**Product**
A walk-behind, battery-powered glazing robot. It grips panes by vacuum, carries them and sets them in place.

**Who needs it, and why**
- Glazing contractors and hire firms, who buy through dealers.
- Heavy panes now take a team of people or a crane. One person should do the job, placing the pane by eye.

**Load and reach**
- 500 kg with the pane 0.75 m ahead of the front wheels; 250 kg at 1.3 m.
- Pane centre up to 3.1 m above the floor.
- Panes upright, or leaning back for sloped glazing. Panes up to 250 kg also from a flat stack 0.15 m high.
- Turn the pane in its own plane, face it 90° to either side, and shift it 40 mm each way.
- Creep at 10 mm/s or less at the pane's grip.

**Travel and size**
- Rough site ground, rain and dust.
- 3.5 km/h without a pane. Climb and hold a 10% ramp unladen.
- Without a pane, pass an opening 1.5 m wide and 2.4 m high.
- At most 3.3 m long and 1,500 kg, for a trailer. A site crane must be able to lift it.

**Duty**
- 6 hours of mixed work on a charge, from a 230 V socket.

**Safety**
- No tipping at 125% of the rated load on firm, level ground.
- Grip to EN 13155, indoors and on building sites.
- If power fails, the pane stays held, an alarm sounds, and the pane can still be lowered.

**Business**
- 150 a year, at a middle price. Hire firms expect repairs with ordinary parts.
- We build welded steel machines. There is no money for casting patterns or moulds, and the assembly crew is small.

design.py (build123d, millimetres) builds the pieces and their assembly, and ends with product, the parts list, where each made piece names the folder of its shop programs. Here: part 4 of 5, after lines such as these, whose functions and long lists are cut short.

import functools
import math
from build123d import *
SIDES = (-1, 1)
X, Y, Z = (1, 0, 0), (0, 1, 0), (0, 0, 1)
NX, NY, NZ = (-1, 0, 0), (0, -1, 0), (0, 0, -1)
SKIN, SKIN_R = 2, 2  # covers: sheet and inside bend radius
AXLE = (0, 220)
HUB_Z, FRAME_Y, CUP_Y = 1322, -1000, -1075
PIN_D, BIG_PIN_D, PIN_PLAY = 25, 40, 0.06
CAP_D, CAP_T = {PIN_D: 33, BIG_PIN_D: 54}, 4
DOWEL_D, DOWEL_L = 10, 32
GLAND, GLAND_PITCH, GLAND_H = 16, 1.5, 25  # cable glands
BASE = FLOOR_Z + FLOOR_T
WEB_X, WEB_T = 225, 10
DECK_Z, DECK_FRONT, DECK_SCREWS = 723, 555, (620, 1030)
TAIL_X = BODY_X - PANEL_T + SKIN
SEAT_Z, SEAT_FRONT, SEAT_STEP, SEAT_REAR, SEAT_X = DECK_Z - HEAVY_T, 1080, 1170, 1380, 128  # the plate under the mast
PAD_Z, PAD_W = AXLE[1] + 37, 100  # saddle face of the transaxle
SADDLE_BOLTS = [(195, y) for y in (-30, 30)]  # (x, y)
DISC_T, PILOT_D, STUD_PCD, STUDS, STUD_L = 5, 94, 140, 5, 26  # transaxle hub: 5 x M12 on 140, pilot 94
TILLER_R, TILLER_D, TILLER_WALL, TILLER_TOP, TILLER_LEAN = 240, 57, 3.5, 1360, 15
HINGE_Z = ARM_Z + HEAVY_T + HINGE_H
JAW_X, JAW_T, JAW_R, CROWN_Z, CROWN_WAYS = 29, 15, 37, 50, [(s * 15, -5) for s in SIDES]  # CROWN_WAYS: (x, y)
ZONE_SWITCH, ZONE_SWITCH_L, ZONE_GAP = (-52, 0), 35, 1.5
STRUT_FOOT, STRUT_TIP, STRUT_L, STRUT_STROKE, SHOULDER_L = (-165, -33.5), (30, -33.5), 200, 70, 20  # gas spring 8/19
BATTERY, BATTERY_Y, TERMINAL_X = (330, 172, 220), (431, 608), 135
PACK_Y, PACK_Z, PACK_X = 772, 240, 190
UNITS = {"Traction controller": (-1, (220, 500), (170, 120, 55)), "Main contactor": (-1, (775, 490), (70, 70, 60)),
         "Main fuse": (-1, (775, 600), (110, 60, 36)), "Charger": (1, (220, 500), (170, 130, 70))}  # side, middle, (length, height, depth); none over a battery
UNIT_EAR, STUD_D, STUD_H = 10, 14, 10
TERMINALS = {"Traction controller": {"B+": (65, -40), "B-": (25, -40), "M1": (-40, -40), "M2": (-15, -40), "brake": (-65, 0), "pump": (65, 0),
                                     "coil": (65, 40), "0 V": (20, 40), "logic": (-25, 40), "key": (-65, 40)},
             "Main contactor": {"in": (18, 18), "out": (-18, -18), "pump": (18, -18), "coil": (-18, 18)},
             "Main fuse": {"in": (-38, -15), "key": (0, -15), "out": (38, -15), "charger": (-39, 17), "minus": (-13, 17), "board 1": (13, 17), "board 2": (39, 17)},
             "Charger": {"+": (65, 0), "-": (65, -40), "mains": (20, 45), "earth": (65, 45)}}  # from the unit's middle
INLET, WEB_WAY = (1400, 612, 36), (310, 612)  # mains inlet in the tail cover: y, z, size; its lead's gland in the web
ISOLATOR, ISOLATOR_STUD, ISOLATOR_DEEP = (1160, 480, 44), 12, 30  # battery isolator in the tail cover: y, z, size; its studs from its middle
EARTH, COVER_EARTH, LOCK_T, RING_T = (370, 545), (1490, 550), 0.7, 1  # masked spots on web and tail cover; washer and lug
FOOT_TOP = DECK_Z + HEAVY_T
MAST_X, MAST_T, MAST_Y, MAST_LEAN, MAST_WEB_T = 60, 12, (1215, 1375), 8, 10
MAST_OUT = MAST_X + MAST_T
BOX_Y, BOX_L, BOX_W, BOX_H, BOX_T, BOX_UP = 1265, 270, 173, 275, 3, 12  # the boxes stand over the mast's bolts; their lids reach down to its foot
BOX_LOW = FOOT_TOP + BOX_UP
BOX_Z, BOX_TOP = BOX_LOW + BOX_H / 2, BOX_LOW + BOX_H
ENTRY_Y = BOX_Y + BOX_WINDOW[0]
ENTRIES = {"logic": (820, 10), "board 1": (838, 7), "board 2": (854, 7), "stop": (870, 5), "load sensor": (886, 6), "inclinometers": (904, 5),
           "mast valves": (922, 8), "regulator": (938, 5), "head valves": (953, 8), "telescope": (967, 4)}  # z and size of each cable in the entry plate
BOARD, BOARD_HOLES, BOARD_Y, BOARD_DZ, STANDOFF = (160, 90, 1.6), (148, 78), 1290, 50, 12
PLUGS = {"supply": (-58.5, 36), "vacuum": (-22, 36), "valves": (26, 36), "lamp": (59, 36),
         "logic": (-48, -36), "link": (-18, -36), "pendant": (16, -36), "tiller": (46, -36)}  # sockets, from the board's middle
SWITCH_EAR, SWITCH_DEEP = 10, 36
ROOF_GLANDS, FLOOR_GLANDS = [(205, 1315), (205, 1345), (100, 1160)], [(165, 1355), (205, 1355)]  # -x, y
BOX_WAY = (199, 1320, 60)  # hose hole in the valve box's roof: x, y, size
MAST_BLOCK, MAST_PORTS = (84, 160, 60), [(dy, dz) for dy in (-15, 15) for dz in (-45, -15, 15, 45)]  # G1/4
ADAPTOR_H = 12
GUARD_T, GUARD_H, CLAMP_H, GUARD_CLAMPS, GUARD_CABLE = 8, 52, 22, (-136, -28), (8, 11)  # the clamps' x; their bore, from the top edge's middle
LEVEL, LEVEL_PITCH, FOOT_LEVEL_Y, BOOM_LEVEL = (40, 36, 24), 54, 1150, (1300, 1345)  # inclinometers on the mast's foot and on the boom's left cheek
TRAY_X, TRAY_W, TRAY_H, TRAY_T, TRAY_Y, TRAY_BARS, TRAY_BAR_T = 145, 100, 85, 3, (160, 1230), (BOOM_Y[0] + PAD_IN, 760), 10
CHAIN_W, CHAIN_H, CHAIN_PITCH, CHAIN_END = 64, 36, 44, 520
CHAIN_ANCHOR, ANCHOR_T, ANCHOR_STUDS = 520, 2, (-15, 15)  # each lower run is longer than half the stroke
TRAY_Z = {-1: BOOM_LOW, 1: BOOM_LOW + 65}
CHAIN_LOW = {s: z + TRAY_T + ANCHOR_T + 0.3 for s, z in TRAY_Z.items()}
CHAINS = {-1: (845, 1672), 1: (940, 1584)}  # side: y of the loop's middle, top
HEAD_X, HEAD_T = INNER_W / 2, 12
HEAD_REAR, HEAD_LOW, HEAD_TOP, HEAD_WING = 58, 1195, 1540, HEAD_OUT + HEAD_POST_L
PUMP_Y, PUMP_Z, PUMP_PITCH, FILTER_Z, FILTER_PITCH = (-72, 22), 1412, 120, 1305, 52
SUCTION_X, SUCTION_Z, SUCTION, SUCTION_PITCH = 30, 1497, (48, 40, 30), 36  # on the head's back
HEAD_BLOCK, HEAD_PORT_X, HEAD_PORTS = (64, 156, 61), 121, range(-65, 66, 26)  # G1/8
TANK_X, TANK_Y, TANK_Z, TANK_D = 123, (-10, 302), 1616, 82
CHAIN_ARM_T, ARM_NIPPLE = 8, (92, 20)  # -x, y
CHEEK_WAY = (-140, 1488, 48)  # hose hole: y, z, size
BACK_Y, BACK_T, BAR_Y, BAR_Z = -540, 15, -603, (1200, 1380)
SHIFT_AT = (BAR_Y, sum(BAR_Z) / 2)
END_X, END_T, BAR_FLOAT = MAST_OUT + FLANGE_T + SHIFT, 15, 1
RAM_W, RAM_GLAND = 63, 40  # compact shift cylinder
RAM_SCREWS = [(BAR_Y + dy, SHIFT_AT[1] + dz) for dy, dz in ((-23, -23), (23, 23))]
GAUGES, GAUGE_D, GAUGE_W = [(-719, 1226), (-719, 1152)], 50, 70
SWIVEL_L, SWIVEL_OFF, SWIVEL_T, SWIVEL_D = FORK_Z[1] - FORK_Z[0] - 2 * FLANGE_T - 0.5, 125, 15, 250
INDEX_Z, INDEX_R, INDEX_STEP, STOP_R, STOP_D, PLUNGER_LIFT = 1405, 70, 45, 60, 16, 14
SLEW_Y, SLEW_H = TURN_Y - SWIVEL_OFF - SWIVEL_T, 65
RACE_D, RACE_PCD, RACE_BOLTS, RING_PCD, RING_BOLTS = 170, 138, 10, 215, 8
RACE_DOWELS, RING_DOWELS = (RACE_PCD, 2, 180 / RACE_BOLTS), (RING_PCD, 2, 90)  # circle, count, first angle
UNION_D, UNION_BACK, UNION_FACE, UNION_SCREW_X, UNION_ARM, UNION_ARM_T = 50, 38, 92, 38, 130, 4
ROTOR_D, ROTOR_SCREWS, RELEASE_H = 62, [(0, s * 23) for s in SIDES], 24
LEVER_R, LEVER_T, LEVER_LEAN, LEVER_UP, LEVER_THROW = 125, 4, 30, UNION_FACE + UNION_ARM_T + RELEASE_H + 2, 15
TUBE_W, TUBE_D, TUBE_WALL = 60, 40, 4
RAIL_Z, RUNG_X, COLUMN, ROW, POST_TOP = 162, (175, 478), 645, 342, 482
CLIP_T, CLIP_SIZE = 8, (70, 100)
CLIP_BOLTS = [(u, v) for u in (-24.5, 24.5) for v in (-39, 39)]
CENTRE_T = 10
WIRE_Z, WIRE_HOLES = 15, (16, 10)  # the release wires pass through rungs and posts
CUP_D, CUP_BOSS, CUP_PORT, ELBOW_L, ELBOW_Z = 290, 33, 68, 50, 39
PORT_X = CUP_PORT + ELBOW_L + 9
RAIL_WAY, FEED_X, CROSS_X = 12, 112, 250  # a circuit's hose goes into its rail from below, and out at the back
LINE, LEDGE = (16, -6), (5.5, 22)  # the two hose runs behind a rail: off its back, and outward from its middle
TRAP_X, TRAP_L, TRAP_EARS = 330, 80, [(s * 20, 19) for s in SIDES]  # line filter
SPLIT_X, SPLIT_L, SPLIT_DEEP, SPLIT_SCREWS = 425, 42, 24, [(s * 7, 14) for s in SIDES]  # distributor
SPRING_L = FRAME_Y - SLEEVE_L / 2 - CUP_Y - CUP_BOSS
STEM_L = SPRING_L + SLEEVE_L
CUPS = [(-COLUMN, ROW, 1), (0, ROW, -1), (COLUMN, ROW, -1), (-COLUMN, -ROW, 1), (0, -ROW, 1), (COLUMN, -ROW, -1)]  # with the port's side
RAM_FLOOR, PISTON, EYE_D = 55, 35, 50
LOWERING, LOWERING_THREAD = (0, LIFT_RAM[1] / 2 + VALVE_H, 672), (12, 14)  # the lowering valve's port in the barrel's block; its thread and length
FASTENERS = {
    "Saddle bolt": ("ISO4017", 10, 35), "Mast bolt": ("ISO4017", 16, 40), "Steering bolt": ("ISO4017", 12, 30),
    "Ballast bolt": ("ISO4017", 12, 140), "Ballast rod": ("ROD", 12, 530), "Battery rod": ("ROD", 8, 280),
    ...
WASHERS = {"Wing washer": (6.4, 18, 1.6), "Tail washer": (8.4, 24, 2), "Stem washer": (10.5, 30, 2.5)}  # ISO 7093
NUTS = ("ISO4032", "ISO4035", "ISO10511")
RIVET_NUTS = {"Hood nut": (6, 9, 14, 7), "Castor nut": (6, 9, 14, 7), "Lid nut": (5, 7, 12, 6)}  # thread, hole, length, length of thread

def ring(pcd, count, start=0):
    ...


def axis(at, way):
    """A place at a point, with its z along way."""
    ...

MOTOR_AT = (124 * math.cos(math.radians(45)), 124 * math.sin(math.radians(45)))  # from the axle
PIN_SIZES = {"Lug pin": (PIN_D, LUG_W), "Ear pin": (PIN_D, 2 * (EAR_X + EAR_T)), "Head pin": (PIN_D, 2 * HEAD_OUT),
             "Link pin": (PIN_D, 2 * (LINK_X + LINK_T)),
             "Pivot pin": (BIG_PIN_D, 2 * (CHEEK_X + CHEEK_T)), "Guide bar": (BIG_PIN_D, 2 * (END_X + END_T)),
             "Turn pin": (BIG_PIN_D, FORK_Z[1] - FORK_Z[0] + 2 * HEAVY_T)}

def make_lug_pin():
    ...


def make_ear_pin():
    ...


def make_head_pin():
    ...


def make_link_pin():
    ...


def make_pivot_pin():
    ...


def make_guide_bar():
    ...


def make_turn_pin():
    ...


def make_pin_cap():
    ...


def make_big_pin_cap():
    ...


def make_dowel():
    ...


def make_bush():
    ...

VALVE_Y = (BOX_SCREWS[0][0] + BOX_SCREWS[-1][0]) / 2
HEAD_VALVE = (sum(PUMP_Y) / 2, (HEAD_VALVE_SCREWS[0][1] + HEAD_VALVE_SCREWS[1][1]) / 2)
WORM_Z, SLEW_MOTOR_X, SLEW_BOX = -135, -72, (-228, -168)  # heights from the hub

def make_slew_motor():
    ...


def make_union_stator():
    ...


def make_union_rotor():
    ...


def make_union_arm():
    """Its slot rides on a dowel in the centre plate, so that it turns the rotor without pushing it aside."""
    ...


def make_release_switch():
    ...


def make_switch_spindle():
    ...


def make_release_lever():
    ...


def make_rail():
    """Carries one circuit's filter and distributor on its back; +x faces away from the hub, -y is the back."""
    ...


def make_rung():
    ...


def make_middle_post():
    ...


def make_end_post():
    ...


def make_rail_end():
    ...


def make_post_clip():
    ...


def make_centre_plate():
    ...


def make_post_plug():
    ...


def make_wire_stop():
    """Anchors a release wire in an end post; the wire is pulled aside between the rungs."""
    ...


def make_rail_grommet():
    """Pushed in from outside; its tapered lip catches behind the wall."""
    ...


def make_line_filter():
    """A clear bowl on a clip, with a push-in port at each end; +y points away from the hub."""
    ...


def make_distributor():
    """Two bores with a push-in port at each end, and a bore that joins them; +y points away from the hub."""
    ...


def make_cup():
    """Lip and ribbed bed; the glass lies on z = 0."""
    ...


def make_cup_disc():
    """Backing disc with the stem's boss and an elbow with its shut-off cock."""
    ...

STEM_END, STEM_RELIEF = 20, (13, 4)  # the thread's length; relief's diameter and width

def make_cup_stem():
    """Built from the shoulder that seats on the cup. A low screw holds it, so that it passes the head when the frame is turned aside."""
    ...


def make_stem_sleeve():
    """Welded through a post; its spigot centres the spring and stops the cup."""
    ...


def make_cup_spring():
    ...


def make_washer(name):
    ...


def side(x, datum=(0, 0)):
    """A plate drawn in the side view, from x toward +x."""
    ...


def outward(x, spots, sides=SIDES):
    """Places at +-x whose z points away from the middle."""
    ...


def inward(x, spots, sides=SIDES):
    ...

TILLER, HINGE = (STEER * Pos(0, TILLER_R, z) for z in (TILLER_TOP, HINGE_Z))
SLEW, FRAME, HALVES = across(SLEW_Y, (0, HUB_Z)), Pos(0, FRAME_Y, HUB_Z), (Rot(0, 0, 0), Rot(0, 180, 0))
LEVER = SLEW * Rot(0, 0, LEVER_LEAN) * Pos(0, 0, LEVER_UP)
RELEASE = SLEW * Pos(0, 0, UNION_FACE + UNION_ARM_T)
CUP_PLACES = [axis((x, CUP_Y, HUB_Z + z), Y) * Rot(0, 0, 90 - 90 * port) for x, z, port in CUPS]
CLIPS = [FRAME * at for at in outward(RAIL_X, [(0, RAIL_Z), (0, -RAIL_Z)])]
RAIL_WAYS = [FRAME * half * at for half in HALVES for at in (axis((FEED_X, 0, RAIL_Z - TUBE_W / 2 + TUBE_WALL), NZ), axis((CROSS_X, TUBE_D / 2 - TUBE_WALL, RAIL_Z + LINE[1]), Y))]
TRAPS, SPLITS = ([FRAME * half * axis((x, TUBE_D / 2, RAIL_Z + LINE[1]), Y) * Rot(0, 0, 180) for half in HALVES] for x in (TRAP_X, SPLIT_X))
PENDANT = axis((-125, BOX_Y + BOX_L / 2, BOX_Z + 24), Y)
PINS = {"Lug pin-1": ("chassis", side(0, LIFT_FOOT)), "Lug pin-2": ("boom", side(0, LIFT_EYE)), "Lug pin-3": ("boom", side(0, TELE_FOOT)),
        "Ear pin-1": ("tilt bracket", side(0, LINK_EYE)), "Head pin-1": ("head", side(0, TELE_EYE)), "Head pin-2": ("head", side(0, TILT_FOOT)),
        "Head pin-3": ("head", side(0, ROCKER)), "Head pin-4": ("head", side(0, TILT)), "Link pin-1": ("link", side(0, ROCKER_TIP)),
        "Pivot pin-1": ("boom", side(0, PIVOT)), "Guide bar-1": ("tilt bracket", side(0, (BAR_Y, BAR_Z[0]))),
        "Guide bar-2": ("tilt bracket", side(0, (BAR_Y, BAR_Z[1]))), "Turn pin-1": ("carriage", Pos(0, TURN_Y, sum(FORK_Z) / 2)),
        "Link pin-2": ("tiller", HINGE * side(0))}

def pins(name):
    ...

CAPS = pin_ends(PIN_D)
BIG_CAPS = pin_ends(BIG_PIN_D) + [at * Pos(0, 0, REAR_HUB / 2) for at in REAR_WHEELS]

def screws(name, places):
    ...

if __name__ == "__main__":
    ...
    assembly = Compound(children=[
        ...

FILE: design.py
        SLEW * axis((SLEW_MOTOR_X, SLEW_BOX[0], 31), NY) * make_slew_motor(),  # Slew motor-1
        *screws("Race screw", [SLEW * Pos(x, y, 60) for x, y in ring(RACE_PCD, RACE_BOLTS)]),  # Race screw
        *[SLEW * Pos(x, y, -SWIVEL_T) * make_dowel() for x, y in ring(*RACE_DOWELS)],  # Dowel
        SLEW * make_union_stator(),  # Union stator-1
        SLEW * make_union_rotor(),  # Union rotor-1
        SLEW * Pos(0, 0, UNION_FACE) * make_union_arm(),  # Union arm-1
        RELEASE * make_release_switch(),  # Release switch-1
        RELEASE * make_switch_spindle(),  # Switch spindle-1
        *screws("Union screw", [SLEW * Pos(0, s * UNION_SCREW_X, 6) for s in SIDES]),  # Union screw
        *screws("Arm screw", [RELEASE * Pos(x, y, RELEASE_H - 6) for x, y in ROTOR_SCREWS]),  # Arm screw
        LEVER * make_release_lever(),  # Release lever-1
        *screws("Lever screw", [LEVER * Pos(0, 0, LEVER_T)]),  # Lever screw
        *screws("Wire screw", [LEVER * Pos(0, s * LEVER_R, LEVER_T) for s in SIDES]),  # Wire screw
        # frame and cups
        SLEW * Pos(0, 0, SLEW_H) * make_centre_plate(),  # Centre plate-1
        *[SLEW * Pos(x, y, SLEW_H - 19) * make_dowel() for x, y in ring(*RING_DOWELS)],  # Dowel
        SLEW * Pos(-UNION_ARM, 0, SLEW_H) * make_dowel(),  # Dowel
        *screws("Ring bolt", [SLEW * Pos(x, y, SLEW_H + CENTRE_T) for x, y in ring(RING_PCD, RING_BOLTS, 180 / RING_BOLTS)]),  # Ring bolt
        *[FRAME * half * Pos(0, 0, RAIL_Z) * Location(Plane(origin=(0, 0, 0), x_dir=Z, z_dir=X)) * make_rail() for half in HALVES],  # Rail
        *[FRAME * Pos(s * x, 0, 0) * make_rung() for x in RUNG_X for s in SIDES],  # Rung
        *[FRAME * half * Pos(0, 0, ROW) * make_middle_post() for half in HALVES],  # Middle post
        *[FRAME * Pos(s * COLUMN, 0, 0) * make_end_post() for s in SIDES],  # End post
        *[at * make_rail_end() for at in CLIPS],  # Rail end
        *[at * Pos(0, 0, CLIP_T + TUBE_W) * make_post_clip() for at in CLIPS],  # Post clip
        *screws("Clip bolt", [at * Pos(u, v, 2 * CLIP_T + TUBE_W) for at in CLIPS for u, v in CLIP_BOLTS]),  # Clip bolt
        *[FRAME * axis((x, 0, math.copysign(POST_TOP, z)), (0, 0, -z)) * make_post_plug() for x, z, _ in CUPS],  # Post plug
        *[FRAME * at * make_wire_stop() for at in outward(COLUMN + TUBE_W / 2, [(0, WIRE_Z)])],  # Wire stop
        *[at * make_rail_grommet() for at in RAIL_WAYS],  # Rail grommet
        *[at * make_line_filter() for at in TRAPS],  # Line filter
        *screws("Filter screw", [at * Pos(*spot, 3) for at in TRAPS for spot in TRAP_EARS]),  # Filter screw
        *[at * make_distributor() for at in SPLITS],  # Distributor
        *screws("Distributor screw", [at * Pos(*spot, SPLIT_DEEP) for at in SPLITS for spot in SPLIT_SCREWS]),  # Distributor screw
        *[at * Pos(0, 0, CUP_BOSS + SPRING_L) * make_stem_sleeve() for at in CUP_PLACES],  # Stem sleeve
        *[at * make_cup() for at in CUP_PLACES],  # Cup
        *[at * make_cup_disc() for at in CUP_PLACES],  # Cup disc
        *[at * Pos(0, 0, CUP_BOSS) * make_cup_stem() for at in CUP_PLACES],  # Cup stem
        *[at * Pos(0, 0, CUP_BOSS) * make_cup_spring() for at in CUP_PLACES],  # Cup spring
        *[at * Pos(0, 0, CUP_BOSS + STEM_L) * make_washer("Stem washer") for at in CUP_PLACES],  # Stem washer
        *screws("Stem screw", [at * Pos(0, 0, CUP_BOSS + STEM_L + WASHERS["Stem washer"][2]) for at in CUP_PLACES]),  # Stem screw
        # pins
        *[HINGE * at * make_bush() for at in inward(JAW_X - 1, [(0, 0)])],  # Bush
        HINGE * side(JAW_X + JAW_T - DOWEL_L, STRUT_TIP) * make_dowel(),  # Dowel
        *[at * make_lug_pin() for at in pins("Lug pin")],  # Lug pin
        *[at * make_ear_pin() for at in pins("Ear pin")],  # Ear pin
        *[at * make_head_pin() for at in pins("Head pin")],  # Head pin
        *[at * make_link_pin() for at in pins("Link pin")],  # Link pin
        *[at * make_pivot_pin() for at in pins("Pivot pin")],  # Pivot pin
        *[at * make_guide_bar() for at in pins("Guide bar")],  # Guide bar
        *[at * make_turn_pin() for at in pins("Turn pin")],  # Turn pin
        *[at * make_pin_cap() for at in CAPS],  # Pin cap
        *screws("Cap screw", [at * Pos(0, 0, CAP_T) for at in CAPS]),  # Cap screw
        *[at * make_big_pin_cap() for at in BIG_CAPS],  # Big pin cap
        *screws("Big cap screw", [at * Pos(0, 0, CAP_T) for at in BIG_CAPS]),  # Big cap screw
    ])

    PLACES = {}
    for child in assembly.children:
        PLACES.setdefault(child.label, []).append(child.location)

    def n(name, *numbers):
        """Names of a piece's copies: those numbered, or all."""
        return [f"{name}-{k}" for k in numbers or range(1, len(PLACES[name]) + 1)]

    def every(names):
        return [copy for name in names.split(", ") for copy in n(name)]

    def pin_set(copy):
        """A pin with its two caps and their screws."""
        d = PIN_SIZES[copy[:-2]][0]
        k = 2 * [c for c in PINS if PIN_SIZES[c[:-2]][0] == d].index(copy)
        return [copy, *[c for name in (("Pin cap", "Cap screw") if d == PIN_D else ("Big pin cap", "Big cap screw")) for c in n(name, k + 1, k + 2)]]

    def put(copies, way=Z, travel=100, **more):
        return {"put": [copies] if isinstance(copies, str) else copies, "from": way, "travel": travel, **more}

    def each(copies, way=Z, travel=100):
        return [put(copy, way, travel) for copy in copies]

    def axial(copies, travel=0, sign=1):
        """Steps that bring the copies in along their own axes."""
        ways = {}
        for copy in copies:
            name, k = copy.rsplit("-", 1)
            way = PLACES[name][int(k) - 1].z_axis.direction * sign
            ways.setdefault((tuple(round(v, 5) + 0.0 for v in way), travel or FASTENERS[name][2] + 12), []).append(copy)
        return [put(group, way, far) for (way, far), group in ways.items()]

    def pinned(copy):
        parts = pin_set(copy)
        return [*axial(parts[:1], PIN_SIZES[copy[:-2]][1] + 10), *axial(parts[1:3], 10), *axial(parts[3:])]

    def group(name, steps, way=Z, travel=100, **more):
        return [{"group": name, "steps": steps}, put("@" + name, way, travel, **more)]

    def sided(name, travel, *numbers):
        """A right and a left copy, each from its own side."""
        return [put(copy, (s, 0, 0), travel) for s, copy in zip(SIDES, n(name, *numbers))]

    def join(how, these, those):
        return [[a, b, how] for a in these for b in those]

    def pairs(how, these, those):
        return [[a, b, how] for a, b in zip(these, those)]

    def twice(copies):
        return [c for c in copies for _ in SIDES]

    def made(material, finish, names, **more):
        return {name: {"folder": name.lower().replace(" ", "_"), "material": material, "finish": finish, **more} for name in names.split(", ")}

    def bought(what, finish, grams, material="steel", **more):
        return {"bought": what, "finish": finish, "grams": grams, "material": material, **more}

    def thread(d, start, end, male=False, pitch=None):
        return {"male": male, "d": d, "pitch": pitch or {4: 0.7, 5: 0.8, 6: 1, 8: 1.25, 10: 1.5, 12: 1.75, 16: 2}[d], "from": start, "to": end}

    def hinge(name, on, moves, at, way=X, **more):
        return {"name": name, "type": "hinge", "on": on, "moves": moves, "at": tuple(at), "axis": tuple(way), **more}

    def slide(name, on, moves, at, way, travel, **more):
        return {"name": name, "type": "slide", "on": on, "moves": moves, "at": tuple(at), "axis": tuple(way), "range": travel, **more}

    def ram_travel(ram, foot, eye):
        """How far a cylinder's rod can go in and out from where it stands."""
        spare = math.dist(foot, eye) - ram[6] - RAM_FLOOR
        return [-spare, ram[7] - spare]

    def lead(d, finish, *route):
        """A cable or hose along straight runs with round corners. A name changes the body that carries it;
        a pair (place, way) is a free point, which the cable swings through."""
        through, run = [], []

        def lay():
            ways = [(b - a).normalized() for a, b in zip(run, run[1:])]
            spots = [(run[0], ways[0])] if run else []
            for corner, a, b in zip(run[1:], ways, ways[1:]):
                back = BEND * d * math.tan(math.radians(a.get_angle(b)) / 2)
                spots += [(corner - a * back, a), (corner + b * back, b)]
            for spot, way in spots + ([(run[-1], ways[-1])] if run else []):
                point(spot, way)
            run.clear()

        def point(spot, way):
            if not through or math.dist(through[-1][1], tuple(spot)) > 2:
                through.append([body, [round(v, 2) for v in spot], [round(v, 4) for v in Vector(way).normalized()]])

        for item in route:
            if isinstance(item, str):
                lay()
                body = item
            elif len(item) == 2:
                lay()
                point(*item)
            else:
                run.append(Vector(item))
        lay()
        return {"d": d, "finish": finish, "through": through}

    def coil(start, end, first, ahead, quarters, r):
        """Free points of a coiled hose, a quarter turn apart, between two middles."""
        start, rise, u, v = Vector(start), Vector(end) - Vector(start), Vector(first), Vector(ahead)
        spokes = [(u, v), (v, -u), (-u, -v), (-v, u)]
        return [(start + rise * k / quarters + spokes[k % 4][0] * r, spokes[k % 4][1] * r + rise / quarters / (math.pi / 2)) for k in range(quarters + 1)]

    def stud(name, terminal, out=None):
        """The tip of a unit's terminal, or the place at x = out in front of it."""
        (s, (y, z), (_, _, deep)), (dy, dz) = UNITS[name], TERMINALS[name][terminal]
        return (s * (WEB_X - deep - STUD_H) if out is None else out, y + dy, z + dz)

    def lug(name, terminal, way, far):
        """Sideways off a terminal, and so far on."""
        middle = Vector(stud(name, terminal)) + (2 * UNITS[name][0], 0, 0)
        return [tuple(middle + Vector(way) * out) for out in (STUD_D / 2, far)]

    def plug_at(k, name, out=-130, pole=0):
        """Straight on to a socket of the lower or upper board."""
        y, z = BOARD_Y + PLUGS[name][0] + pole, BOX_Z + k * BOARD_DZ + PLUGS[name][1]
        return [(out, y, z), (-MAST_OUT - STANDOFF - BOARD[2] - 10, y, z)]

    def entry(name, x):
        """In line with a cable's bore in the entry plate."""
        return (x, ENTRY_Y, ENTRIES[name][0])

    def riser(name, y, low, out):
        """Past the lift cylinder, up through the deck and into the control box."""
        z = ENTRIES[name][0]
        return [(-52, 870, low), (-52, y, low), (-52, y, z), (-52, 1110, z), entry(name, -30), entry(name, out)]

    def port(k, x=None):
        """A port of the mast valves, or the place at x in front of it."""
        return (x or MAST_OUT + BOX_T + MAST_BLOCK[2] + ADAPTOR_H, VALVE_Y + MAST_PORTS[k][0], BOX_Z + MAST_PORTS[k][1])

    def to_window(k):
        """Forward from the mast valves, and out of their box."""
        z = port(k)[2]
        return [port(k), port(k, 183), (183, ENTRY_Y - 14, z), (52, ENTRY_Y - 14, z)]

    def to_roof(k):
        """Up from the mast valves, and out of their box."""
        x = BOX_WAY[0] + 12 * (5.5 - k)
        return [port(k), port(k, x), (x, BOX_WAY[1], BOX_TOP + 15)]

    def head_port(k, y=None, s=-1):
        """A front or rear port of the head valves, or the place at y in line with it."""
        return (HEAD_PORT_X, HEAD_VALVE[0] + s * (HEAD_BLOCK[0] / 2 + ADAPTOR_H) if y is None else y, HEAD_VALVE[1] + HEAD_PORTS[k])

    def suction_port(s, t, y=HEAD_REAR + HEAD_T + SUCTION[2] + 8):
        """The lower or upper port of a suction valve."""
        return (s * SUCTION_X, y, SUCTION_Z + t * 10)

    def along_chain(s, hand, lane, high, up=0):
        """Forward in the tray beside the chain, back into its mouth, and round its loop to the head."""
        (middle, top), x, z, turn = CHAINS[s], s * TRAY_X, TRAY_Z[s] + TRAY_T + high, CHAIN_ANCHOR - 220
        low, upper = CHAIN_LOW[s] + CHAIN_H / 2 + up, top - CHAIN_H / 2 + up
        r = (upper - low) / 2
        return [(x + hand * 41, TRAY_Y[1] + 40, z), (x + hand * 41, turn, z), (x - hand * 27, turn, z), (x - hand * 27, turn + 40, z),
                "head", ((x + lane, CHAIN_ANCHOR - 10, low), Y), ((x + lane, middle, low), Y), ((x + lane, middle + r, low + r), Z), ((x + lane, middle, upper), NY),
                ((x + lane, CHAIN_END - 30, upper), NY)]

    def behind(s, x, run, z=None):
        """A place on a hose run behind the upper or lower rail; x and z are those of the upper one."""
        return (s * x, FRAME_Y + TUBE_D / 2 + run[0], HUB_Z + s * (RAIL_Z + run[1] if z is None else z))

    def cup_hose(k, x, z, port):
        """From a distributor along the rail's back, and coiled to the cup's elbow. Each circuit has the corner cups of its own row
        and the middle one of the other, so that either alone holds on both sides of the hub."""
        s, y, r, clear = math.copysign(1, z), CUP_Y + ELBOW_Z, COIL_R, RAIL_Z + TUBE_W / 2 + 13
        first, foot, end = HUB_Z + s * (clear + 25), x + port * PORT_X, (x + port * (CUP_PORT + ELBOW_L), y, HUB_Z + z)
        if s > 0:  # close to the post, and clear of the slewing motor
            hose = [*coil((foot - port * r, FRAME_Y, first), (foot - port * r, FRAME_Y, end[2] - 2.5 * r), (-port, 0, 0), NY, 17, r), ((foot + port * r, y + 5, end[2] - r), Z)]
        else:  # hanging free
            hose = coil((foot + port * r * (1 if x else 3), FRAME_Y, first), (foot + port * 3 * r, y + r, end[2] - 10), (port, 0, 0), NY, 33, r)
        if x:
            corner = s * foot - 2 * port * r
            feed = [behind(s, SPLIT_X + math.copysign(SPLIT_L / 2, corner), LEDGE), behind(s, corner, LEDGE), behind(s, corner, LEDGE, clear)]
        else:
            feed = [behind(-s, SPLIT_X + SPLIT_L / 2, LINE), behind(-s, RUNG_X[1], LINE), behind(-s, RUNG_X[1], LINE, -RAIL_Z),
                    behind(-s, CROSS_X + 40, LINE, -RAIL_Z), behind(-s, CROSS_X + 5, LINE, 10 - clear)]
            if s > 0:
                feed, hose = feed + [behind(-s, along, LEDGE, 10 - clear) for along in (CROSS_X - 35, PORT_X + 40)], hose[3:]
        return lead(6, WHITE, "frame", *feed, *hose, f"cup {k}", (end, (-port, 0, 0)))

    def past_tilt(x):
        """Under the tilt axis, and up behind the side shift."""
        return ["tilt bracket", ((x, BACK_Y + 22, 1400), Z)]

    def over_turn(lane, x):
        """In a bow over the side turn, and down through a notch of the index plate."""
        return ["carriage", ((lane, *BOW), NY), "swivel", (x, UNION_Y, INDEX_Z + SWIVEL_T + 20)]

    def vacuum_line(k, *start):
        """From a suction valve along the pump cover, and coiled past the tilt, to the union; a thin branch leads to its gauge."""
        z, (gy, gz), out, lane, x, union = 1455 - 36 * k, GAUGES[k], -HEAD_WING - SKIN - 5, -26 - 12 * k, -52 - 11 * k, HUB_Z + 10 - 20 * k
        turns = coil((-118, -185 + 30 * k, z - 48 - 15 * k), (-118, -335 + 30 * k, 1300 - 55 * k), (0, -0.6, 0.8), NX, 15, 27)[1:]
        return [lead(8, WHITE, "head", *start, (out, 96, z), (out, -108 + 30 * k, z), *turns, *past_tilt(-98 - 14 * k), *over_turn(lane, x),
                     (x, UNION_Y, union), (-UNION_D / 2, UNION_Y, union)),
                lead(4, WHITE, "carriage", (lane, BOW[0], BOW[1] - 4), (-30 - 8 * k, -645, 1450), (-30 - 8 * k, -645, 1425), (-30 - 8 * k, -655, 1380),
                     (-26 + 6 * k, -690, gz + 50), (-26 + 6 * k, gy, gz), (30 - MAST_OUT, gy, gz))]

    def to_wrist(k, x):
        return ["head", head_port(k), head_port(k, -190), (x, -300, head_port(k)[2] - 15), (x, -390, 1305), *past_tilt(x)]

    def hinged(x, y, z):
        """A place from the tiller's hinge."""
        return tuple((HINGE * Pos(x, y, z)).position)

    def down_post(k):
        """From the tiller's head down its post, and forward from under the crown."""
        x, y = CROWN_WAYS[k]
        return ["tiller", hinged(x, y, TILLER_TOP - HINGE_Z - 45), hinged(x, y, CROWN_Z + 5), (hinged(x, y - 25, CROWN_Z - 20), FORE)]

    def isolated(s, y, z):
        """From the isolator's lower or upper stud along the outside of the left web, and in through its window."""
        x, (rear, middle, _) = TAIL_X - ISOLATOR_DEEP - 10, ISOLATOR
        high = middle + s * ISOLATOR_STUD
        return [(x, rear - STUD_D / 2, high), (x, 1080 - 5 * s, high), (x, 1080 - 5 * s - high + z, z), (x, y, z), (184, y, z)]

    BEND, COIL_R = 3.3, 22  # bend radius in diameters; radius of the coils
    RED, DARK, WHITE = "red plastic", "black rubber", "white plastic"
    POST_Z, CONTACTS_Z, LEVEL_Z = BASE + BATTERY[2] + 14, BOX_TOP - SWITCH_DEEP, FOOT_TOP + 14
    ACROSS, AFT = tuple(HINGE.x_axis.direction), tuple(HINGE.y_axis.direction)
    BACK_ACROSS, FORE = (tuple(-v for v in way) for way in (ACROSS, AFT))
    CONTROLLER, CONTACTOR, FUSE, CHARGER = UNITS
    (FRONT, REAR), POLE, (WAY_X, WAY_Y, _), (MOTOR_Y, MOTOR_Z) = BATTERY_Y, TERMINAL_X, BOX_WAY, (MOTOR_AT[0], AXLE[1] + MOTOR_AT[1])
    UNION_Y, BOW, GUARD_LINE = SLEW_Y + (UNION_BACK + SWIVEL_T) / 2, (-680, 1575), (SEAT_FRONT + GUARD_T / 2 + GUARD_CABLE[0], DECK_Z + GUARD_H + GUARD_CABLE[1])
    (KEY_X, KEY_Y), (TILLER_X, TILLER_Y), (PENDANT_X, PENDANT_Y) = ((-x, y) for x, y in (ROOF_GLANDS[2], *FLOOR_GLANDS))
    POWER = [  # all but the batteries' own leads run along the web, so that the batteries lift straight out
        # battery link, plus to the fuse; minus to the isolator, and from that to the pack and on to the controller
        lead(12, RED, "chassis", (POLE, FRONT, POST_Z), (POLE, FRONT, 435), (POLE, REAR, 435), (POLE, REAR, POST_Z)),
        lead(12, RED, "chassis", (-POLE, REAR, POST_Z), (-POLE, REAR, 435), (-115, 737, 435), stud(FUSE, "in", -115), stud(FUSE, "in")),
        lead(12, DARK, "chassis", *isolated(1, 790, 372), (184, 705, 372), (184, 660, 470), (-POLE, FRONT, 470), (-POLE, FRONT, POST_Z)),
        lead(12, DARK, "chassis", *isolated(-1, 828, 345), (184, 828, 440), (-48, 828, 440), (-48, PACK_Y, 375), (-48, PACK_Y, PACK_Z + 57)),
        lead(12, DARK, "chassis", (-66, PACK_Y - 8, PACK_Z + 56.5), (-66, PACK_Y - 8, 396), (-200, 690, 396), (-200, 310, 396), *lug(CONTROLLER, "B-", NZ, 64)[::-1]),
        # fuse to contactor, and on to the controller and the pack's starter
        lead(12, RED, "chassis", stud(FUSE, "out"), stud(FUSE, "out", -110), stud(CONTACTOR, "in", -110), stud(CONTACTOR, "in")),
        lead(12, RED, "chassis", *lug(CONTACTOR, "out", NZ, 57), (-212, 712, 415), (-212, 330, 415), *lug(CONTROLLER, "B+", NZ, 48)[::-1]),
        lead(12, RED, "chassis", stud(CONTACTOR, "pump"), stud(CONTACTOR, "pump", -90), (-90, PACK_Y, 390), (-90, PACK_Y, PACK_Z + 94)),
        # motor, brake, the coils of contactor and starter, and the fuse block's minus bar
        *[lead(12, DARK, "chassis", stud(CONTROLLER, m), stud(CONTROLLER, m, x), (x, MOTOR_Y, stud(CONTROLLER, m)[2]), (x, MOTOR_Y, MOTOR_Z + 88))
          for m, x in (("M1", 74), ("M2", 92))],
        lead(6, DARK, "chassis", stud(CONTROLLER, "brake"), stud(CONTROLLER, "brake", 110), (142, MOTOR_Y, 500), (142, MOTOR_Y, MOTOR_Z + 56)),
        lead(6, DARK, "chassis", *lug(CONTROLLER, "coil", Z, 32), (-192, 330, 572), (-192, 700, 545), *lug(CONTACTOR, "coil", Z, 37)[::-1]),
        lead(6, DARK, "chassis", *lug(CONTROLLER, "pump", Y, 30), (-205, 345, 500), (-205, 640, 440), (-205, 810, 440), (-135, 810, 400),
             (-135, PACK_Y, PACK_Z + 135), (-135, PACK_Y, PACK_Z + 94)),
        lead(6, DARK, "chassis", *lug(CONTROLLER, "0 V", Z, 46), (-176, 300, 586), (-176, 560, 586), (-176, 690, 660), *lug(FUSE, "minus", Z, 43)[::-1]),
        # charger: plus by its fuse, minus, the inlet's moulded lead, and the earth wires of chassis and tail cover
        lead(6, RED, "chassis", stud(CHARGER, "+"), stud(CHARGER, "+", 100), (60, 320, 617), (-188, 320, 617), *lug(FUSE, "charger", NY, 60)[::-1]),
        lead(6, DARK, "chassis", stud(CHARGER, "-"), stud(CHARGER, "-", 115), (115, 385, POST_Z - 7), (-POLE, 385, POST_Z - 7), (-POLE, FRONT - 10, POST_Z - 7)),
        lead(7, DARK, "chassis", *lug(CHARGER, "mains", Z, 67), (147, *WEB_WAY), (286, *WEB_WAY), (286, 1100, WEB_WAY[1]), (243, 1300, INLET[1]),
             (243, *INLET[:2]), (TAIL_X - SWITCH_DEEP, *INLET[:2])),
        lead(3, "yellow plastic", "chassis", *lug(CHARGER, "earth", Y, 30), (WEB_X - 3.2, 335, EARTH[1]), (WEB_X - 3.2, EARTH[0] - 20, EARTH[1])),
        lead(3, "yellow plastic", "chassis", (TAIL_X - 24, INLET[0], INLET[1] - 13), (268, INLET[0], INLET[1] - 13), (268, INLET[0], COVER_EARTH[1]),
             (TAIL_X - SKIN - 3.2, 1440, COVER_EARTH[1]), (TAIL_X - SKIN - 3.2, COVER_EARTH[0] - 20, COVER_EARTH[1]))]
    CONTROLS = [
        # traction controller to the lower board; each board's own twin lead from the fuse block; load sensor
        lead(10, DARK, "chassis", *lug(CONTROLLER, "logic", Z, 62), (-205, 260, 602), (-205, 560, 602), (-205, 715, 645), *riser("logic", 1040, 645, -135),
             *plug_at(-1, "logic", -135)),
        *[lead(7, RED, "chassis", *lug(FUSE, name, Z, low - 617), *riser(name, y, low, out), *plug_at(k, "supply", out, 4))
          for k, name, y, low, out in ((-1, "board 1", 1022, 660, -122), (1, "board 2", 1006, 672, -140))],
        lead(6, WHITE, "chassis", *plug_at(1, "logic", -118)[::-1], entry("load sensor", -118), entry("load sensor", -40), (-40, 1112, 890), (-185, 1112, 880),
             (-185, *GUARD_LINE), (25, *GUARD_LINE), "lift barrel", (68, 960, 815), (68, 890, 815), (20, 890, 815)),
        # stop loop: fuse block, key switch, stop button, the pendant's stop, and on to the controller and the flow regulator
        lead(7, DARK, "chassis", stud(FUSE, "key"), stud(FUSE, "key", -62), (-62, 850, 630), (-54, 1058, 630), (-54, 1058, 760), (-76, 1105, 900), (-80, 1105, 1085),
             (KEY_X, KEY_Y, 1085), (KEY_X, KEY_Y, 982), (-212, KEY_Y, 982), (-212, 1215, 960), (-200, 1266, 960), (-200, 1266, CONTACTS_Z)),
        lead(5, RED, "chassis", (-189, 1268, CONTACTS_Z), (-189, 1268, 976), (-174, 1186, 976), (-174, 1186, CONTACTS_Z)),
        lead(5, RED, "chassis", (PENDANT_X - 1, PENDANT_Y, BOX_LOW + 8), (PENDANT_X - 6, PENDANT_Y, 790), (-222, 1300, 830), (-222, 1160, 900), (-174, 1163, 945), (-170, 1169, CONTACTS_Z)),
        lead(5, RED, "chassis", *lug(CONTROLLER, "key", Z, 46), (-218, 210, 586), (-218, 560, 586), (-218, 715, 684), *riser("stop", 990, 684, -165), (-165, 1190, CONTACTS_Z)),
        lead(5, RED, "chassis", (-155, 1186, CONTACTS_Z), entry("regulator", -155), entry("regulator", 105), (105, 1240, 985), (105, VALVE_Y - 17, 985)),
        # the key to both boards; battery gauge
        *[lead(3, RED, "chassis", (x, 1277, CONTACTS_Z), (x, 1277, low), (x, BOARD_Y + PLUGS["supply"][0] - 5, low), *plug_at(k, "supply", -150, -5))
          for k, x, low in ((-1, -197, 900), (1, -191, 962))],
        lead(4, DARK, "chassis", *plug_at(1, "tiller", -112)[::-1], (-112, 1336, 958), (-112, 1215, 958), (-126, 1218, 975), (-126, 1218, CONTACTS_Z)),
        # inclinometers: upper board to the mast's foot, and on through the valve box to the boom
        lead(5, DARK, "chassis", *plug_at(1, "pendant", -162)[::-1], entry("inclinometers", -162), entry("inclinometers", -45), (-10, 1195, ENTRIES["inclinometers"][0]),
             (-10, 1195, LEVEL_Z), (-10, FOOT_LEVEL_Y + LEVEL[1] / 2, LEVEL_Z)),
        lead(5, DARK, "chassis", (10, FOOT_LEVEL_Y + LEVEL[1] / 2, LEVEL_Z), (10, 1190, LEVEL_Z), (10, 1190, 815), (WAY_X, 1190, 815), (WAY_X, WAY_Y + 14, 815),
             (WAY_X, WAY_Y + 14, BOX_TOP + 15), "boom", ((135, 1410, 1190), Z), ((104, BOOM_LEVEL[0], BOOM_LEVEL[1] - LEVEL[1] / 2), Z)),
        # link between the boards; lamp from both; mast valves
        lead(6, DARK, "chassis", *plug_at(1, "link", -135, 5)[::-1], *plug_at(-1, "link", -135, 5)),
        *[lead(4, DARK, "chassis", (x, 1345, CONTACTS_Z), (x, 1345, plug_at(k, "lamp")[0][2]), plug_at(k, "lamp")[1]) for k, x in zip(SIDES, (-156, -144))],
        lead(8, DARK, "chassis", *plug_at(-1, "valves", -152, -8)[::-1], entry("mast valves", -152), entry("mast valves", 105), (105, VALVE_Y - 72, BOX_Z + 30)),
        # tiller, in a bow over its hinge and over the steering axis; its switch to its head; pendant, on a coiled lead that draws out to 5 m
        lead(8, DARK, *down_post(0), "steering", (hinged(-15, -125, 100), FORE), (hinged(-10, -225, 0), FORE),
             "chassis", (0, 1460, HINGE_Z - 15), (0, 1420, HINGE_Z - 15), (TILLER_X, 1420, 700), (TILLER_X, TILLER_Y, 700), (TILLER_X, TILLER_Y, 790), *plug_at(-1, "tiller", -135)),
        lead(4, DARK, *down_post(1), "steering", (hinged(21, -70, 40), FORE), (hinged(23, -90, 20), NZ),
             (hinged(23, -68, 0), AFT), (hinged(ZONE_GAP - JAW_X + ZONE_SWITCH_L, *ZONE_SWITCH), BACK_ACROSS)),
        lead(7, DARK, "chassis", ((PENDANT * Pos(0, -100, 20)).position, Z), ((-154, 1414, 1045), (-1, -0.2, 0)), *coil((-196, 1434, 1000), (-196, 1434, 780), NY, NX, 113, 28)[1:],
             ((-214, 1462, 740), (0.2, -0.1, -1)), (PENDANT_X, 1425, 700), (PENDANT_X, PENDANT_Y, 700), (PENDANT_X, PENDANT_Y, 790), (-180, 1306, 806), plug_at(-1, "pendant")[1]),
        # each board to its vacuum pump, and on to the pump's switch and its suction valve
        *[lead(8, WHITE, "chassis", *plug_at(t, "vacuum", -172)[::-1], (-x, way, 940 + 32 * t), (-x, way, BOX_TOP + GLAND_H + 5),
               "boom", ((-205 - 25 * t, 1400 + 35 * t, 1235), Z), *along_chain(-1, -t, 9 * t, 18 + 7 * t),
               ((-145 + 9 * t, 440, 1590), (0, -0.4, -1)), ((-135 + 8 * t, 280, 1464 + 6 * t), NY),
               (-116 + 6 * t, 110, 1492), (-116 + 6 * t, y, 1492), (-116 + 6 * t, y, PUMP_Z + 50))
          for t, y, (x, way) in zip(SIDES, PUMP_Y[::-1], ROOF_GLANDS)],
        *[lead(4, DARK, "head", (-128, y + 20, PUMP_Z + 12), (-128, y + 20, FILTER_Z + 60), (-100, y + 20, FILTER_Z + 40), (-100, y + 20, FILTER_Z + 17))
          for y in PUMP_Y],
        lead(4, DARK, "head", (-122, 85, 1496), (-122, 85, 1525), (-SUCTION_X - 12, 85, 1525)),
        lead(4, DARK, "head", (-110, 100, 1496), (-110, 112, 1525), (SUCTION_X, 112, 1525), (SUCTION_X, 97, 1525)),
        # head valves
        lead(8, DARK, "chassis", *plug_at(1, "valves", -126)[::-1], (-126, 1290, 945), entry("head valves", -126), entry("head valves", WAY_X + 6),
             (WAY_X + 6, WAY_Y - 14, 960), (WAY_X + 6, WAY_Y - 14, BOX_TOP + 15), "boom", ((230, 1420, 1300), Z), *along_chain(1, 1, 0, 39, 8), ((96, 390, 1575), (-0.2, -1, -0.4)),
             (94, 230, 1495), (94, PUMP_Y[1], 1495), (94, PUMP_Y[1], HEAD_VALVE[1] + 67)),
        # the telescope's switch
        lead(4, DARK, "chassis", *plug_at(-1, "valves", -185, 18)[::-1], entry("telescope", -185), entry("telescope", WAY_X - 8), (WAY_X - 8, WAY_Y - 14, 972),
             (WAY_X - 8, WAY_Y - 14, BOX_TOP + 15), "boom", ((180, 1385, 1190), Z), (150, 1280, 1262), (122, 1150, 1262), (122, 796, 1197), (20, 796, 1197)),
        # release switch: from the head valves' terminals to the union's slip ring, and from that on
        lead(5, DARK, "head", (88, HEAD_VALVE[0] - 62, HEAD_VALVE[1]), (88, -300, 1360), (88, -390, 1305), *past_tilt(88), *over_turn(8, 43),
             (43, UNION_Y, HUB_Z), (UNION_D / 2, UNION_Y, HUB_Z)),
        lead(3, DARK, "frame", *[tuple((SLEW * Pos(0, y, z)).position) for y, z in ((ROTOR_D / 2, 84), (45, 84), (45, 106), (ROTOR_D / 2, 106))])]
    HYDRAULICS = [
        # pressure and return from the mast valves to the pack
        *[lead(10, DARK, "chassis", *to_window(k), (52, back, port(k)[2]), (52, back, low), (52, y, low), (-10, y, 420), (-10, y, PACK_Z + 65))
          for k, y, low, back in ((0, 790, 640, 1040), (1, 750, 660, 1020))],
        # lift cylinder
        *[lead(10, DARK, "chassis", *to_window(k), (56, 1112, port(k)[2]), "lift barrel", (58, 930, z), (58, 892, z), (20, 892, z)) for k, z in ((2, 875), (3, 905))],
        # telescope cylinder
        *[lead(10, DARK, "chassis", *to_roof(k), "boom", ((172 - 8 * t, 1400 - 8 * t, 1190), Z), (150 - 8 * t, 1300, 1285 - 7 * t), (110, 1150, 1285 - 7 * t),
               (110, 765 + 13 * t, 1207 - 7 * t), (20, 765 + 13 * t, 1207 - 7 * t)) for t, k in zip(SIDES, (6, 7))],
        # pressure and return on to the head valves
        *[lead(10, DARK, "chassis", *to_roof(k), "boom", ((200 + 12 * t, 1425, 1250), Z), *along_chain(1, t, -9 * t, 18 + 7 * t), ((113 - 6 * t, 380, 1555), (0, -1, -0.6)),
               (115 - 7 * t, 220, 1488), (115 - 7 * t, 101 - 13 * t, 1488), head_port(end, 101 - 13 * t, 1), head_port(end, s=1)) for t, k, end in zip(SIDES, (5, 4), (2, 3))],
        # tilt cylinder, shift cylinder and slewing motor
        *[lead(8, DARK, "head", head_port(k), head_port(k, y), (HEAD_PORT_X, y, CHEEK_WAY[1] + 6), (50, y, CHEEK_WAY[1] + 6), (50, y, 1645 - 5 * t), (36, y + 45, 1645 - 5 * t),
               "tilt barrel", ((12 * t, 0, 1652), (0, 1, 0.12)), ((12 * t, 84, 1660), (0, 1, 0.12))) for t, k in zip(SIDES, (4, 5)) for y in [CHEEK_WAY[0] + 9 * t]],
        *[lead(8, DARK, *to_wrist(k, x), "carriage", (lane, -662, 1450), (lane, -662, SHIFT_AT[1]), (lane, BAR_Y - RAM_W / 2, SHIFT_AT[1])) for k, x, lane in ((2, 122, -10), (3, 133, 22))],
        *[lead(8, DARK, *to_wrist(k, x), *over_turn(lane, down), (down, UNION_Y, low), (end, UNION_Y + 3, low), (end, UNION_Y + 3, 1068), (end, SLEW_Y - 1, 1068))
          for k, x, lane, down, low, end in ((0, 99, 20, 54, 1160, -86), (1, 110, 32, 65, 1140, -58))]]
    VACUUM = [
        # each pump to its filter and check valve, and that to its reservoir; the test point's branch
        *[lead(6, WHITE, "head", (x, y + s * 28, PUMP_Z + 30), (x, y + s * 48, PUMP_Z + 30), (x, y + s * 48, FILTER_Z + 8), (x, y + s * 28, FILTER_Z + 8))
          for y, s, x in zip(PUMP_Y, (1, -1), (-81, -90))],
        lead(6, WHITE, "head", (-99, PUMP_Y[0] + 28, FILTER_Z - 8), (-99, -24, FILTER_Z - 8), (-99, -24, 1545), (-99, CHEEK_WAY[0], 1545),
             (-99, CHEEK_WAY[0], CHEEK_WAY[1] - 15), (95, CHEEK_WAY[0], CHEEK_WAY[1] - 15), (95, CHEEK_WAY[0], 1545),
             (TANK_X, -60, 1552), (TANK_X, 20, 1552), (TANK_X, 20, TANK_Z - TANK_D / 2)),
        lead(6, WHITE, "head", (-110, PUMP_Y[1] - 28, FILTER_Z - 2), (-110, -26, FILTER_Z - 2), (-112, -26, 1400), (-100, -15, 1470), (-112, -26, 1552), (-TANK_X, 30, 1552),
             (-TANK_X, 30, TANK_Z - TANK_D / 2)),
        lead(4, WHITE, "head", (-ARM_NIPPLE[0], ARM_NIPPLE[1], CHAINS[-1][1] + 2), (-ARM_NIPPLE[0], ARM_NIPPLE[1], 1658), (-80, -20, 1645), (-80, -125, 1560), (-96, CHEEK_WAY[0], 1520)),
        # reservoirs to the suction valves, those to the union, union through the rails to the filters, those to the distributors, and on to the cups
        *[lead(8, WHITE, "head", (s * 104, 150, TANK_Z - 36), (s * 104, 150, SUCTION_Z + 10), suction_port(s, 1, 150), suction_port(s, 1)) for s in SIDES],
        *vacuum_line(0, suction_port(-1, -1), suction_port(-1, -1, 136), (-80, 136, 1474)),
        *vacuum_line(1, suction_port(1, -1), suction_port(1, -1, 165), (-88, 165, 1474), (-112, 150, 1425)),
        *[lead(6, WHITE, "frame", (s * ROTOR_D / 2, SLEW_Y - 85, HUB_Z), (s * FEED_X, SLEW_Y - 85, HUB_Z), (s * FEED_X, FRAME_Y, HUB_Z + s * 60), behind(s, FEED_X, (-TUBE_D / 2, LINE[1])),
               behind(s, CROSS_X, (LINE[0] - 40, LINE[1])), behind(s, CROSS_X, LINE), behind(s, TRAP_X - TRAP_L / 2, LINE)) for s in SIDES],
        *[lead(6, WHITE, "frame", behind(s, TRAP_X + TRAP_L / 2, LINE), behind(s, SPLIT_X - SPLIT_L / 2, LINE)) for s in SIDES],
        *[cup_hose(k, *cup) for k, cup in enumerate(CUPS, 1)],
        # release wires
        *[lead(2, "steel", "lever", ((LEVER * Pos(0, -s * LEVER_R, LEVER_T + 2)).position + (3.5 * s, 0, 0), (s, 0, 0)),
               "frame", (s * (RUNG_X[0] - TUBE_W / 2 - 10), FRAME_Y, HUB_Z + WIRE_Z), (s * (COLUMN + TUBE_W / 2 - 8), FRAME_Y, HUB_Z + WIRE_Z)) for s in SIDES]]

    CUP_SEATS = [(k, at * Pos(0, 0, CUP_BOSS)) for k, at in enumerate(CUP_PLACES, 1)]
    HANDS, MAST_BOXES = ("right", "left"), every("Control box, Valve box")
    TILLER_PARTS = "Tiller head, Thumb wheel, Belly button, Horn button, Tiller key"
    CUP_POSTS = ["End post-1", "Middle post-1", "End post-2", "End post-1", "Middle post-2", "End post-2"]
    ORANGE, BLACK, GREY, ZINC = "#f59a0e paint", "#17191e paint", "#4b5361 paint", "zinc steel"
    PLATE, MILD, SHEET, SHAFT = "structural steel S355", "mild steel S235", "steel DC01", "hardened shaft steel"
    AXLE_UNIT = "transaxle for twin wheels and 2,500 kg, with motor 24 V 2.2 kW, 30:1 gearbox, differential and spring brake 20 Nm"
    FRONT_WHEEL, REAR_WHEEL = "twin wheel with 6-ply turf tyre 17 x 7, 550 kg", "wheel with 10-ply ribbed industrial tyre 16 x 4.5, 650 kg"
    CASTOR_UNIT = "swivel castor 100, 300 kg"
    SLEW_UNIT = "worm slewing drive 62:1, self-locking, with orbital motor 20 cm3 and 10 MPa relief valves"
    UNION_UNIT = "pneumatic-electric rotary union, two vacuum passages and a four-way slip ring 24 V 2 A"
    RELEASE_UNIT = "spring-return rotary limit switch 24 V, IP65"
    TILLER_UNIT = "tiller head 24 V with throttle, horn, four keys, belly switch and an input for the tiller's switch, RS-485"
    STRUT_UNIT = f"gas spring 8/19, 650 N, {STRUT_L} long, stroke {STRUT_STROKE}, with eyes"
    WHEEL_BEARING_UNIT, STEER_BEARING_UNIT = "sealed ball bearing 6208-2RS, 40 x 80 x 18", "taper roller bearing 32012, 60 x 95 x 23"
    LIFT_UNIT = "hydraulic cylinder 70/40 x 565, 180 bar, with self-lubricating bushed eyes, double counterbalance valve, a port for a lowering valve and an RS-485 pressure sensor 24 V on each side"
    TELE_UNIT = "hydraulic cylinder 40/25 x 600, 180 bar, with self-lubricating bushed eyes, double counterbalance valve and retracted-position switch 24 V"
    TILT_UNIT = "hydraulic cylinder 70/35 x 295, 180 bar, with self-lubricating bushed eyes and double counterbalance valve"
    SHIFT_UNIT = "compact hydraulic cylinder 32/18 x 100, 180 bar"
    PLUNGER_UNIT = "spring indexing plunger M24 x 2, hardened pin 16, without rest position"

    product = {
        "name": "Walk-behind glazing robot with six vacuum cups, 500 kg",
        "yearly": 150,
        "pieces": {
            **made(PLATE, ORANGE, "Floor, Web, Cross tube, Rear wall, Tail shelf, Spine, Mast seat, Axle pad, Head tube, Outrigger, Mast foot, "
                   "Mast cheek, Mast web, Hose guard, Boss, Outer boom, Boom cheek, Lift lug, Crane lug, Crane bar, Tray bar, Tray bracket, Rocker arm, Head hub, Tilt ear, "
                   "Shift back, Shift end, Gauge side, Ram side, Lower fork, Upper fork, Swivel boss, Index plate, Swivel rib, Swivel plate, Centre plate, Rail, Rung, "
                   "Middle post, End post, Stem sleeve, Rail end, Post clip"),
            **made(MILD, ORANGE, "Bumper, Side panel, Cover post, Chain tray"),
            **made(PLATE, BLACK, "Steering spindle, Rear axle, Tiller arm, Tiller lug, Tiller hub, Tiller jaw, Tiller crown, Tiller post, Inner boom, Boom end, Head cheek, Head back, Cable arm, Hose arm"),
            **made(SHEET, GREY, "Hood top, Right hood chamfer, Left hood chamfer"),
            **made(SHEET, "#2b2f38 paint", "Hood skirt, Tail cover"),
            **made(SHEET, BLACK, "Deck, Control box, Valve box, Box end, Box rim, Box lid, Pump cover, Valve cover"),
            **made(MILD, BLACK, "Ballast block, Head post"),
            **made(PLATE, ZINC, "Tilt link, Link hub, Pin cap, Big pin cap, Steering cap, Cone spacer, Wheel spacer, Axle collar, Union arm, Release lever, Battery frame, Battery clamp"),
            **made("alloy steel 42CrMo4", "chrome", "Lug pin, Ear pin, Head pin, Link pin"),
            **made(SHAFT, "chrome", "Pivot pin, Guide bar, Turn pin"),
            **made("steel C45", ZINC, "Dust cap"),
            **made("steel C45", ZINC, "Cup stem", threads=[thread(16, (0, 0, -STEM_RELIEF[1]), (0, 0, -STEM_END), True)]),
            **made("stainless steel 304", "stainless steel", "Cup spring, Pad shim"),
            **made("foam", "black rubber", "Box gasket, Battery liner"),
            **made("acetal (POM)", "white plastic", "Slide pad"),
            **made("FR4", "green", "Driver board"),
            **{name: {"bought": f"{standard} M{d}" + ("" if standard in NUTS else f"x{length}"), "finish": ZINC} for name, (standard, d, length) in FASTENERS.items()},
            **{name: bought(f"knurled rivet nut M{d}, reduced head", ZINC, 2 * d - 8, threads=[thread(d, (0, 0, threaded - length), (0, 0, -length))])
               for name, (d, _, length, threaded) in RIVET_NUTS.items()},
            "Wheel nut": {"bought": "ISO4032 M12x1.25", "finish": ZINC},
            "Switch nut": {"bought": "ISO4035 M12x1", "finish": ZINC},
            "Shoulder screw": bought(f"shoulder screw ISO 7379 {DOWEL_D} x {SHOULDER_L}, M8", "blackened steel", 26, threads=[thread(8, (0, 0, 0), (0, 0, -13), True)]),
            "Earth lock washer": bought("toothed lock washer DIN 6798 A 6.4", ZINC, 0.35),
            "Earth lug": bought("crimped ring lug DIN 46234 6-2.5", "nickel", 2, "copper"),
            "Window trim": bought("rubber edge trim for 3 mm sheet", "black rubber", 20, "rubber EPDM"),
            "Entry plate": bought("snap-in membrane cable entry plate, IP65", "black rubber", 70, "rubber EPDM"),
            "Top grommet": bought(f"hose grommet for a {BOX_WAY[2]} hole", "black rubber", 12, "rubber EPDM"),
            "Rail grommet": bought(f"push-in hose grommet for a {RAIL_WAY} hole in a {TUBE_WALL} mm wall", "black rubber", 1, "rubber EPDM"),
            "Cable clamp": bought("cable clamp block for 6 mm cable", "black plastic", 14, "PP"),
            "Wire stop": bought("swaged knurled end stop for 2 mm wire rope", "blackened steel", 6),
            **{name: bought(f"large washer ISO 7093 {d} x {outside}", ZINC, round(0.00617 * (outside ** 2 - d ** 2) * t, 1)) for name, (d, outside, t) in WASHERS.items()},
            **{name: {"bought": f"GLAND M{GLAND}"} for name in ("Box gland", "Web gland")},
            **{name: bought(what, ZINC, 3, threads=[thread(6, (0, 0, 0), (0, 0, -5.5), True)])
               for name, what in (("Grease nipple", "grease nipple DIN 71412 A M6"), ("Test point", "capped test point M6 for 4 mm tube"))},
            "Pivot shim": bought("shim ring DIN 988 40 x 50, 0.3 or thicker to suit", "steel", 1.7),
            "Dowel": {"bought": f"ISO2338 {DOWEL_D}x{DOWEL_L}"},
            "Pendant magnet": {"bought": "MAGNET 20x5"},
            "Standoff": {"bought": f"STANDOFF M3x{STANDOFF}"},
            "Stop dowel": {"bought": f"ISO2338 {STOP_D}x40"},
            "Wheel bearing inner": bought(WHEEL_BEARING_UNIT, "steel", 130),
            "Wheel bearing outer": bought(WHEEL_BEARING_UNIT, "steel", 240),
            "Steering cup": bought(STEER_BEARING_UNIT, "steel", 170),
            "Steering cone": bought(STEER_BEARING_UNIT, "steel", 420),
            "Steering seal": bought("shaft seal DIN 3760 AS 75 x 95 x 10", "black rubber", 40, "rubber NBR"),
            "Bush": bought("graphite-plugged bronze bush ISO 4379 25 x 32 x 25", "bronze", 68, "phosphor bronze"),
            "Short bush": bought("graphite-plugged bronze bush ISO 4379 25 x 32 x 12", "bronze", 33, "phosphor bronze"),
            "Flanged bush": bought("graphite-plugged flanged bronze bush 40 x 48 x 40", "bronze", 210, "phosphor bronze"),
            "Transaxle": bought(AXLE_UNIT, "grey paint", 32000, threads=[thread(10, (s * x, y, PAD_Z - AXLE[1]), (s * x, y, PAD_Z - AXLE[1] - 19)) for s in SIDES for x, y in SADDLE_BOLTS]),
            "Drive motor": bought(AXLE_UNIT, BLACK, 13000),
            "Parking brake": bought(AXLE_UNIT, ZINC, 2000),
            "Axle hub": bought(AXLE_UNIT, "grey paint", 7000, threads=[thread(12, (x, y, 0), (x, y, STUD_L), True, 1.25) for x, y in ring(STUD_PCD, STUDS)]),
            "Front rim": bought(FRONT_WHEEL, "#b9bdc2 paint", 4800),
            "Front tyre": bought(FRONT_WHEEL, "black rubber", 5600, "rubber NR"),
            "Rear rim": bought(REAR_WHEEL, "#8d9096 paint", 4100),
            "Rear tyre": bought(REAR_WHEEL, "black rubber", 3800, "rubber NR"),
            "Castor plate": bought(CASTOR_UNIT, ZINC, 350),
            "Castor fork": bought(CASTOR_UNIT, ZINC, 350),
            "Castor wheel": bought(CASTOR_UNIT, "#f0a030 plastic", 350, "TPU"),
            "Tiller head": bought(TILLER_UNIT, "#24262c plastic", 1600, "PA6-GF30", threads=[thread(8, (0, TILLER_D / 2 - 4, -25), (0, TILLER_D / 2 - 26, -25))]),
            "Thumb wheel": bought(TILLER_UNIT, "#e04a22 plastic", 20, "PA6"),
            "Belly button": bought(TILLER_UNIT, "#e04a22 plastic", 30, "PA6"),
            "Horn button": bought(TILLER_UNIT, "#e04a22 plastic", 8, "PA6"),
            "Tiller key": bought(TILLER_UNIT, "#e04a22 plastic", 1, "PA6"),
            "Tiller switch": bought("inductive proximity switch M12 x 1, 24 V, range 4, IP67", "nickel", 20, "brass", threads=[thread(12, (0, 0, 0), (0, 0, -ZONE_SWITCH_L), True, 1)]),
            "Gas spring": bought(STRUT_UNIT, BLACK, 90),
            "Gas spring rod": bought(STRUT_UNIT, "chrome", 60),
            "Battery isolator": bought("battery isolator switch 24 V 250 A, 1,000 A for 10 s, with removable key", "#c8281c plastic", 220, "PA6-GF30"),
            "Battery gauge": bought("battery gauge 24 V 0.5 W, RS-485, IP65", "black plastic", 40, "PC"),
            "Inclinometer": bought("inclinometer 24 V 1 W, 360 degrees, RS-485 in and out, IP67", "black plastic", 90, "PA6-GF30"),
            "Battery": bought("sealed lead-acid battery 12 V 100 Ah, M8 terminals", "#33363b plastic", 31000, "PP"),
            "Power pack": bought("hydraulic power pack 24 V 2 kW, 6 l/min, 180 bar, with tank, filter, relief valve and starter", "grey paint", 18000),
            "Traction controller": bought("traction controller 24 V 300 A with key input, set ramps, brake output and low-voltage cut-off, RS-485", "aluminium", 1300, "aluminium"),
            "Main contactor": bought("main contactor 24 V 250 A", "black plastic", 600, "PA6-GF30"),
            "Main fuse": bought("fuse block 24 V with minus bar: main 250 A, charger 20 A, boards 2 x 20 A, key 5 A", "black plastic", 300, "PA6-GF30"),
            "Charger": bought("battery charger 110-240 V, 24 V 15 A", "aluminium", 2200, "aluminium"),
            "Mains inlet": bought("potted mains inlet 230 V, IP67, with 6 A fuse, cap, earth tail and moulded-on lead", "#2b2f38 plastic", 80, "PA6"),
            "Stop button": bought("emergency stop button 24 V 10 A, two break contacts", "#e0401c plastic", 120, "PA6"),
            "Key switch": bought("key switch 24 V 10 A", "chrome", 70),
            "Warning lamp": bought("warning lamp with buzzer 24 V 1 W, two isolated channels (supply, alarm, arm) and a stand-by cell that sounds it when an armed channel loses its supply", "white plastic", 60, "PC"),
            "Pendant": bought("wired pendant 24 V with hard-wired emergency stop, speed lever and twelve keys on RS-485, and 5 m coiled lead", "yellow plastic", 450, "ABS"),
            "Mast valves": bought("valve block G1/4 with proportional 3-way flow regulator 0.1 to 6 l/min, open to tank when off, and two 4/3 solenoid spools 24 V 20 W, work ports to tank at rest", "aluminium", 4800, "aluminium"),
            "Head valves": bought("valve block G1/8, three 4/3 solenoid spools 24 V 20 W: two closed at rest, the tilt's with its work ports to tank", "aluminium", 3600, "aluminium"),
            "Lift barrel": bought(LIFT_UNIT, BLACK, 11500, threads=[thread(LOWERING_THREAD[0], LOWERING, (0, LOWERING[1] - LOWERING_THREAD[1] - 3, LOWERING[2]), pitch=1.5)]),
            "Lowering knob": bought("manual lowering valve, screw-in needle cartridge M12 x 1.5 with knob, 250 bar, 1 l/min", "brass", 70, "brass",
                                    threads=[thread(LOWERING_THREAD[0], (0, 0, 0), (0, 0, -LOWERING_THREAD[1]), True, 1.5)]),
            "Lift rod": bought(LIFT_UNIT, "chrome", 7300),
            "Lift eye": bought(LIFT_UNIT, BLACK, 2200),
            "Telescope barrel": bought(TELE_UNIT, BLACK, 6000),
            "Telescope rod": bought(TELE_UNIT, "chrome", 4600),
            "Tilt barrel": bought(TILT_UNIT, BLACK, 7500),
            "Tilt rod": bought(TILT_UNIT, "chrome", 4000),
            "Shift barrel": bought(SHIFT_UNIT, "aluminium", 1300, "aluminium", threads=[thread(8, (y - BAR_Y, z - SHIFT_AT[1], 0), (y - BAR_Y, z - SHIFT_AT[1], -18)) for y, z in RAM_SCREWS]),
            "Shift rod": bought(SHIFT_UNIT, "chrome", 350, threads=[thread(10, (0, 0, END_X - MAST_X), (0, 0, END_X - MAST_X - 20))]),
            "Boom plug": bought("tube plug 150 x 150", "black plastic", 150, "LDPE"),
            "Post plug": bought("tube plug 60 x 40", "black plastic", 12, "LDPE"),
            "Cable chain": bought("cable chain 64 x 36, R160, with moving end bracket", "#1c1e22 plastic", 1400, "PA6-GF30",
                                  threads=[thread(6, (CHAIN_END - 15 - CHAINS[-1][0], y, t * 20), (CHAIN_END - 15 - CHAINS[-1][0], y - 12, t * 20))
                                           for t in SIDES for y in [(CHAINS[-1][1] - CHAIN_LOW[-1]) / 2]]),
            "Hose chain": bought("cable chain 64 x 36, R85, with moving end bracket", "#1c1e22 plastic", 1400, "PA6-GF30"),
            "Chain bracket": bought("fixed end bracket for cable chain 64 x 36, with M6 studs", ZINC, 125,
                                    threads=[thread(6, (0, dy, 0), (0, dy, -13), True) for dy in ANCHOR_STUDS]),
            "Vacuum pump": bought("diaphragm vacuum pump 24 V 30 W, 35 l/min", "aluminium", 900, "aluminium"),
            "Vacuum valve": bought("vacuum filter with water trap, check valve and switch 24 V", "aluminium", 250, "aluminium"),
            "Suction valve": bought("3/2 solenoid vacuum valve 24 V 6 W, normally open, with vacuum switch", "aluminium", 220, "aluminium"),
            "Right reservoir": bought("vacuum reservoir 1.4 l, foot on the left", "#2a2e36 paint", 2300),

            "Left reservoir": bought("vacuum reservoir 1.4 l, foot on the right", "#2a2e36 paint", 2300),
            "Vacuum gauge": bought("flanged vacuum gauge 50, -1 to 0 bar", "aluminium", 150, "aluminium"),
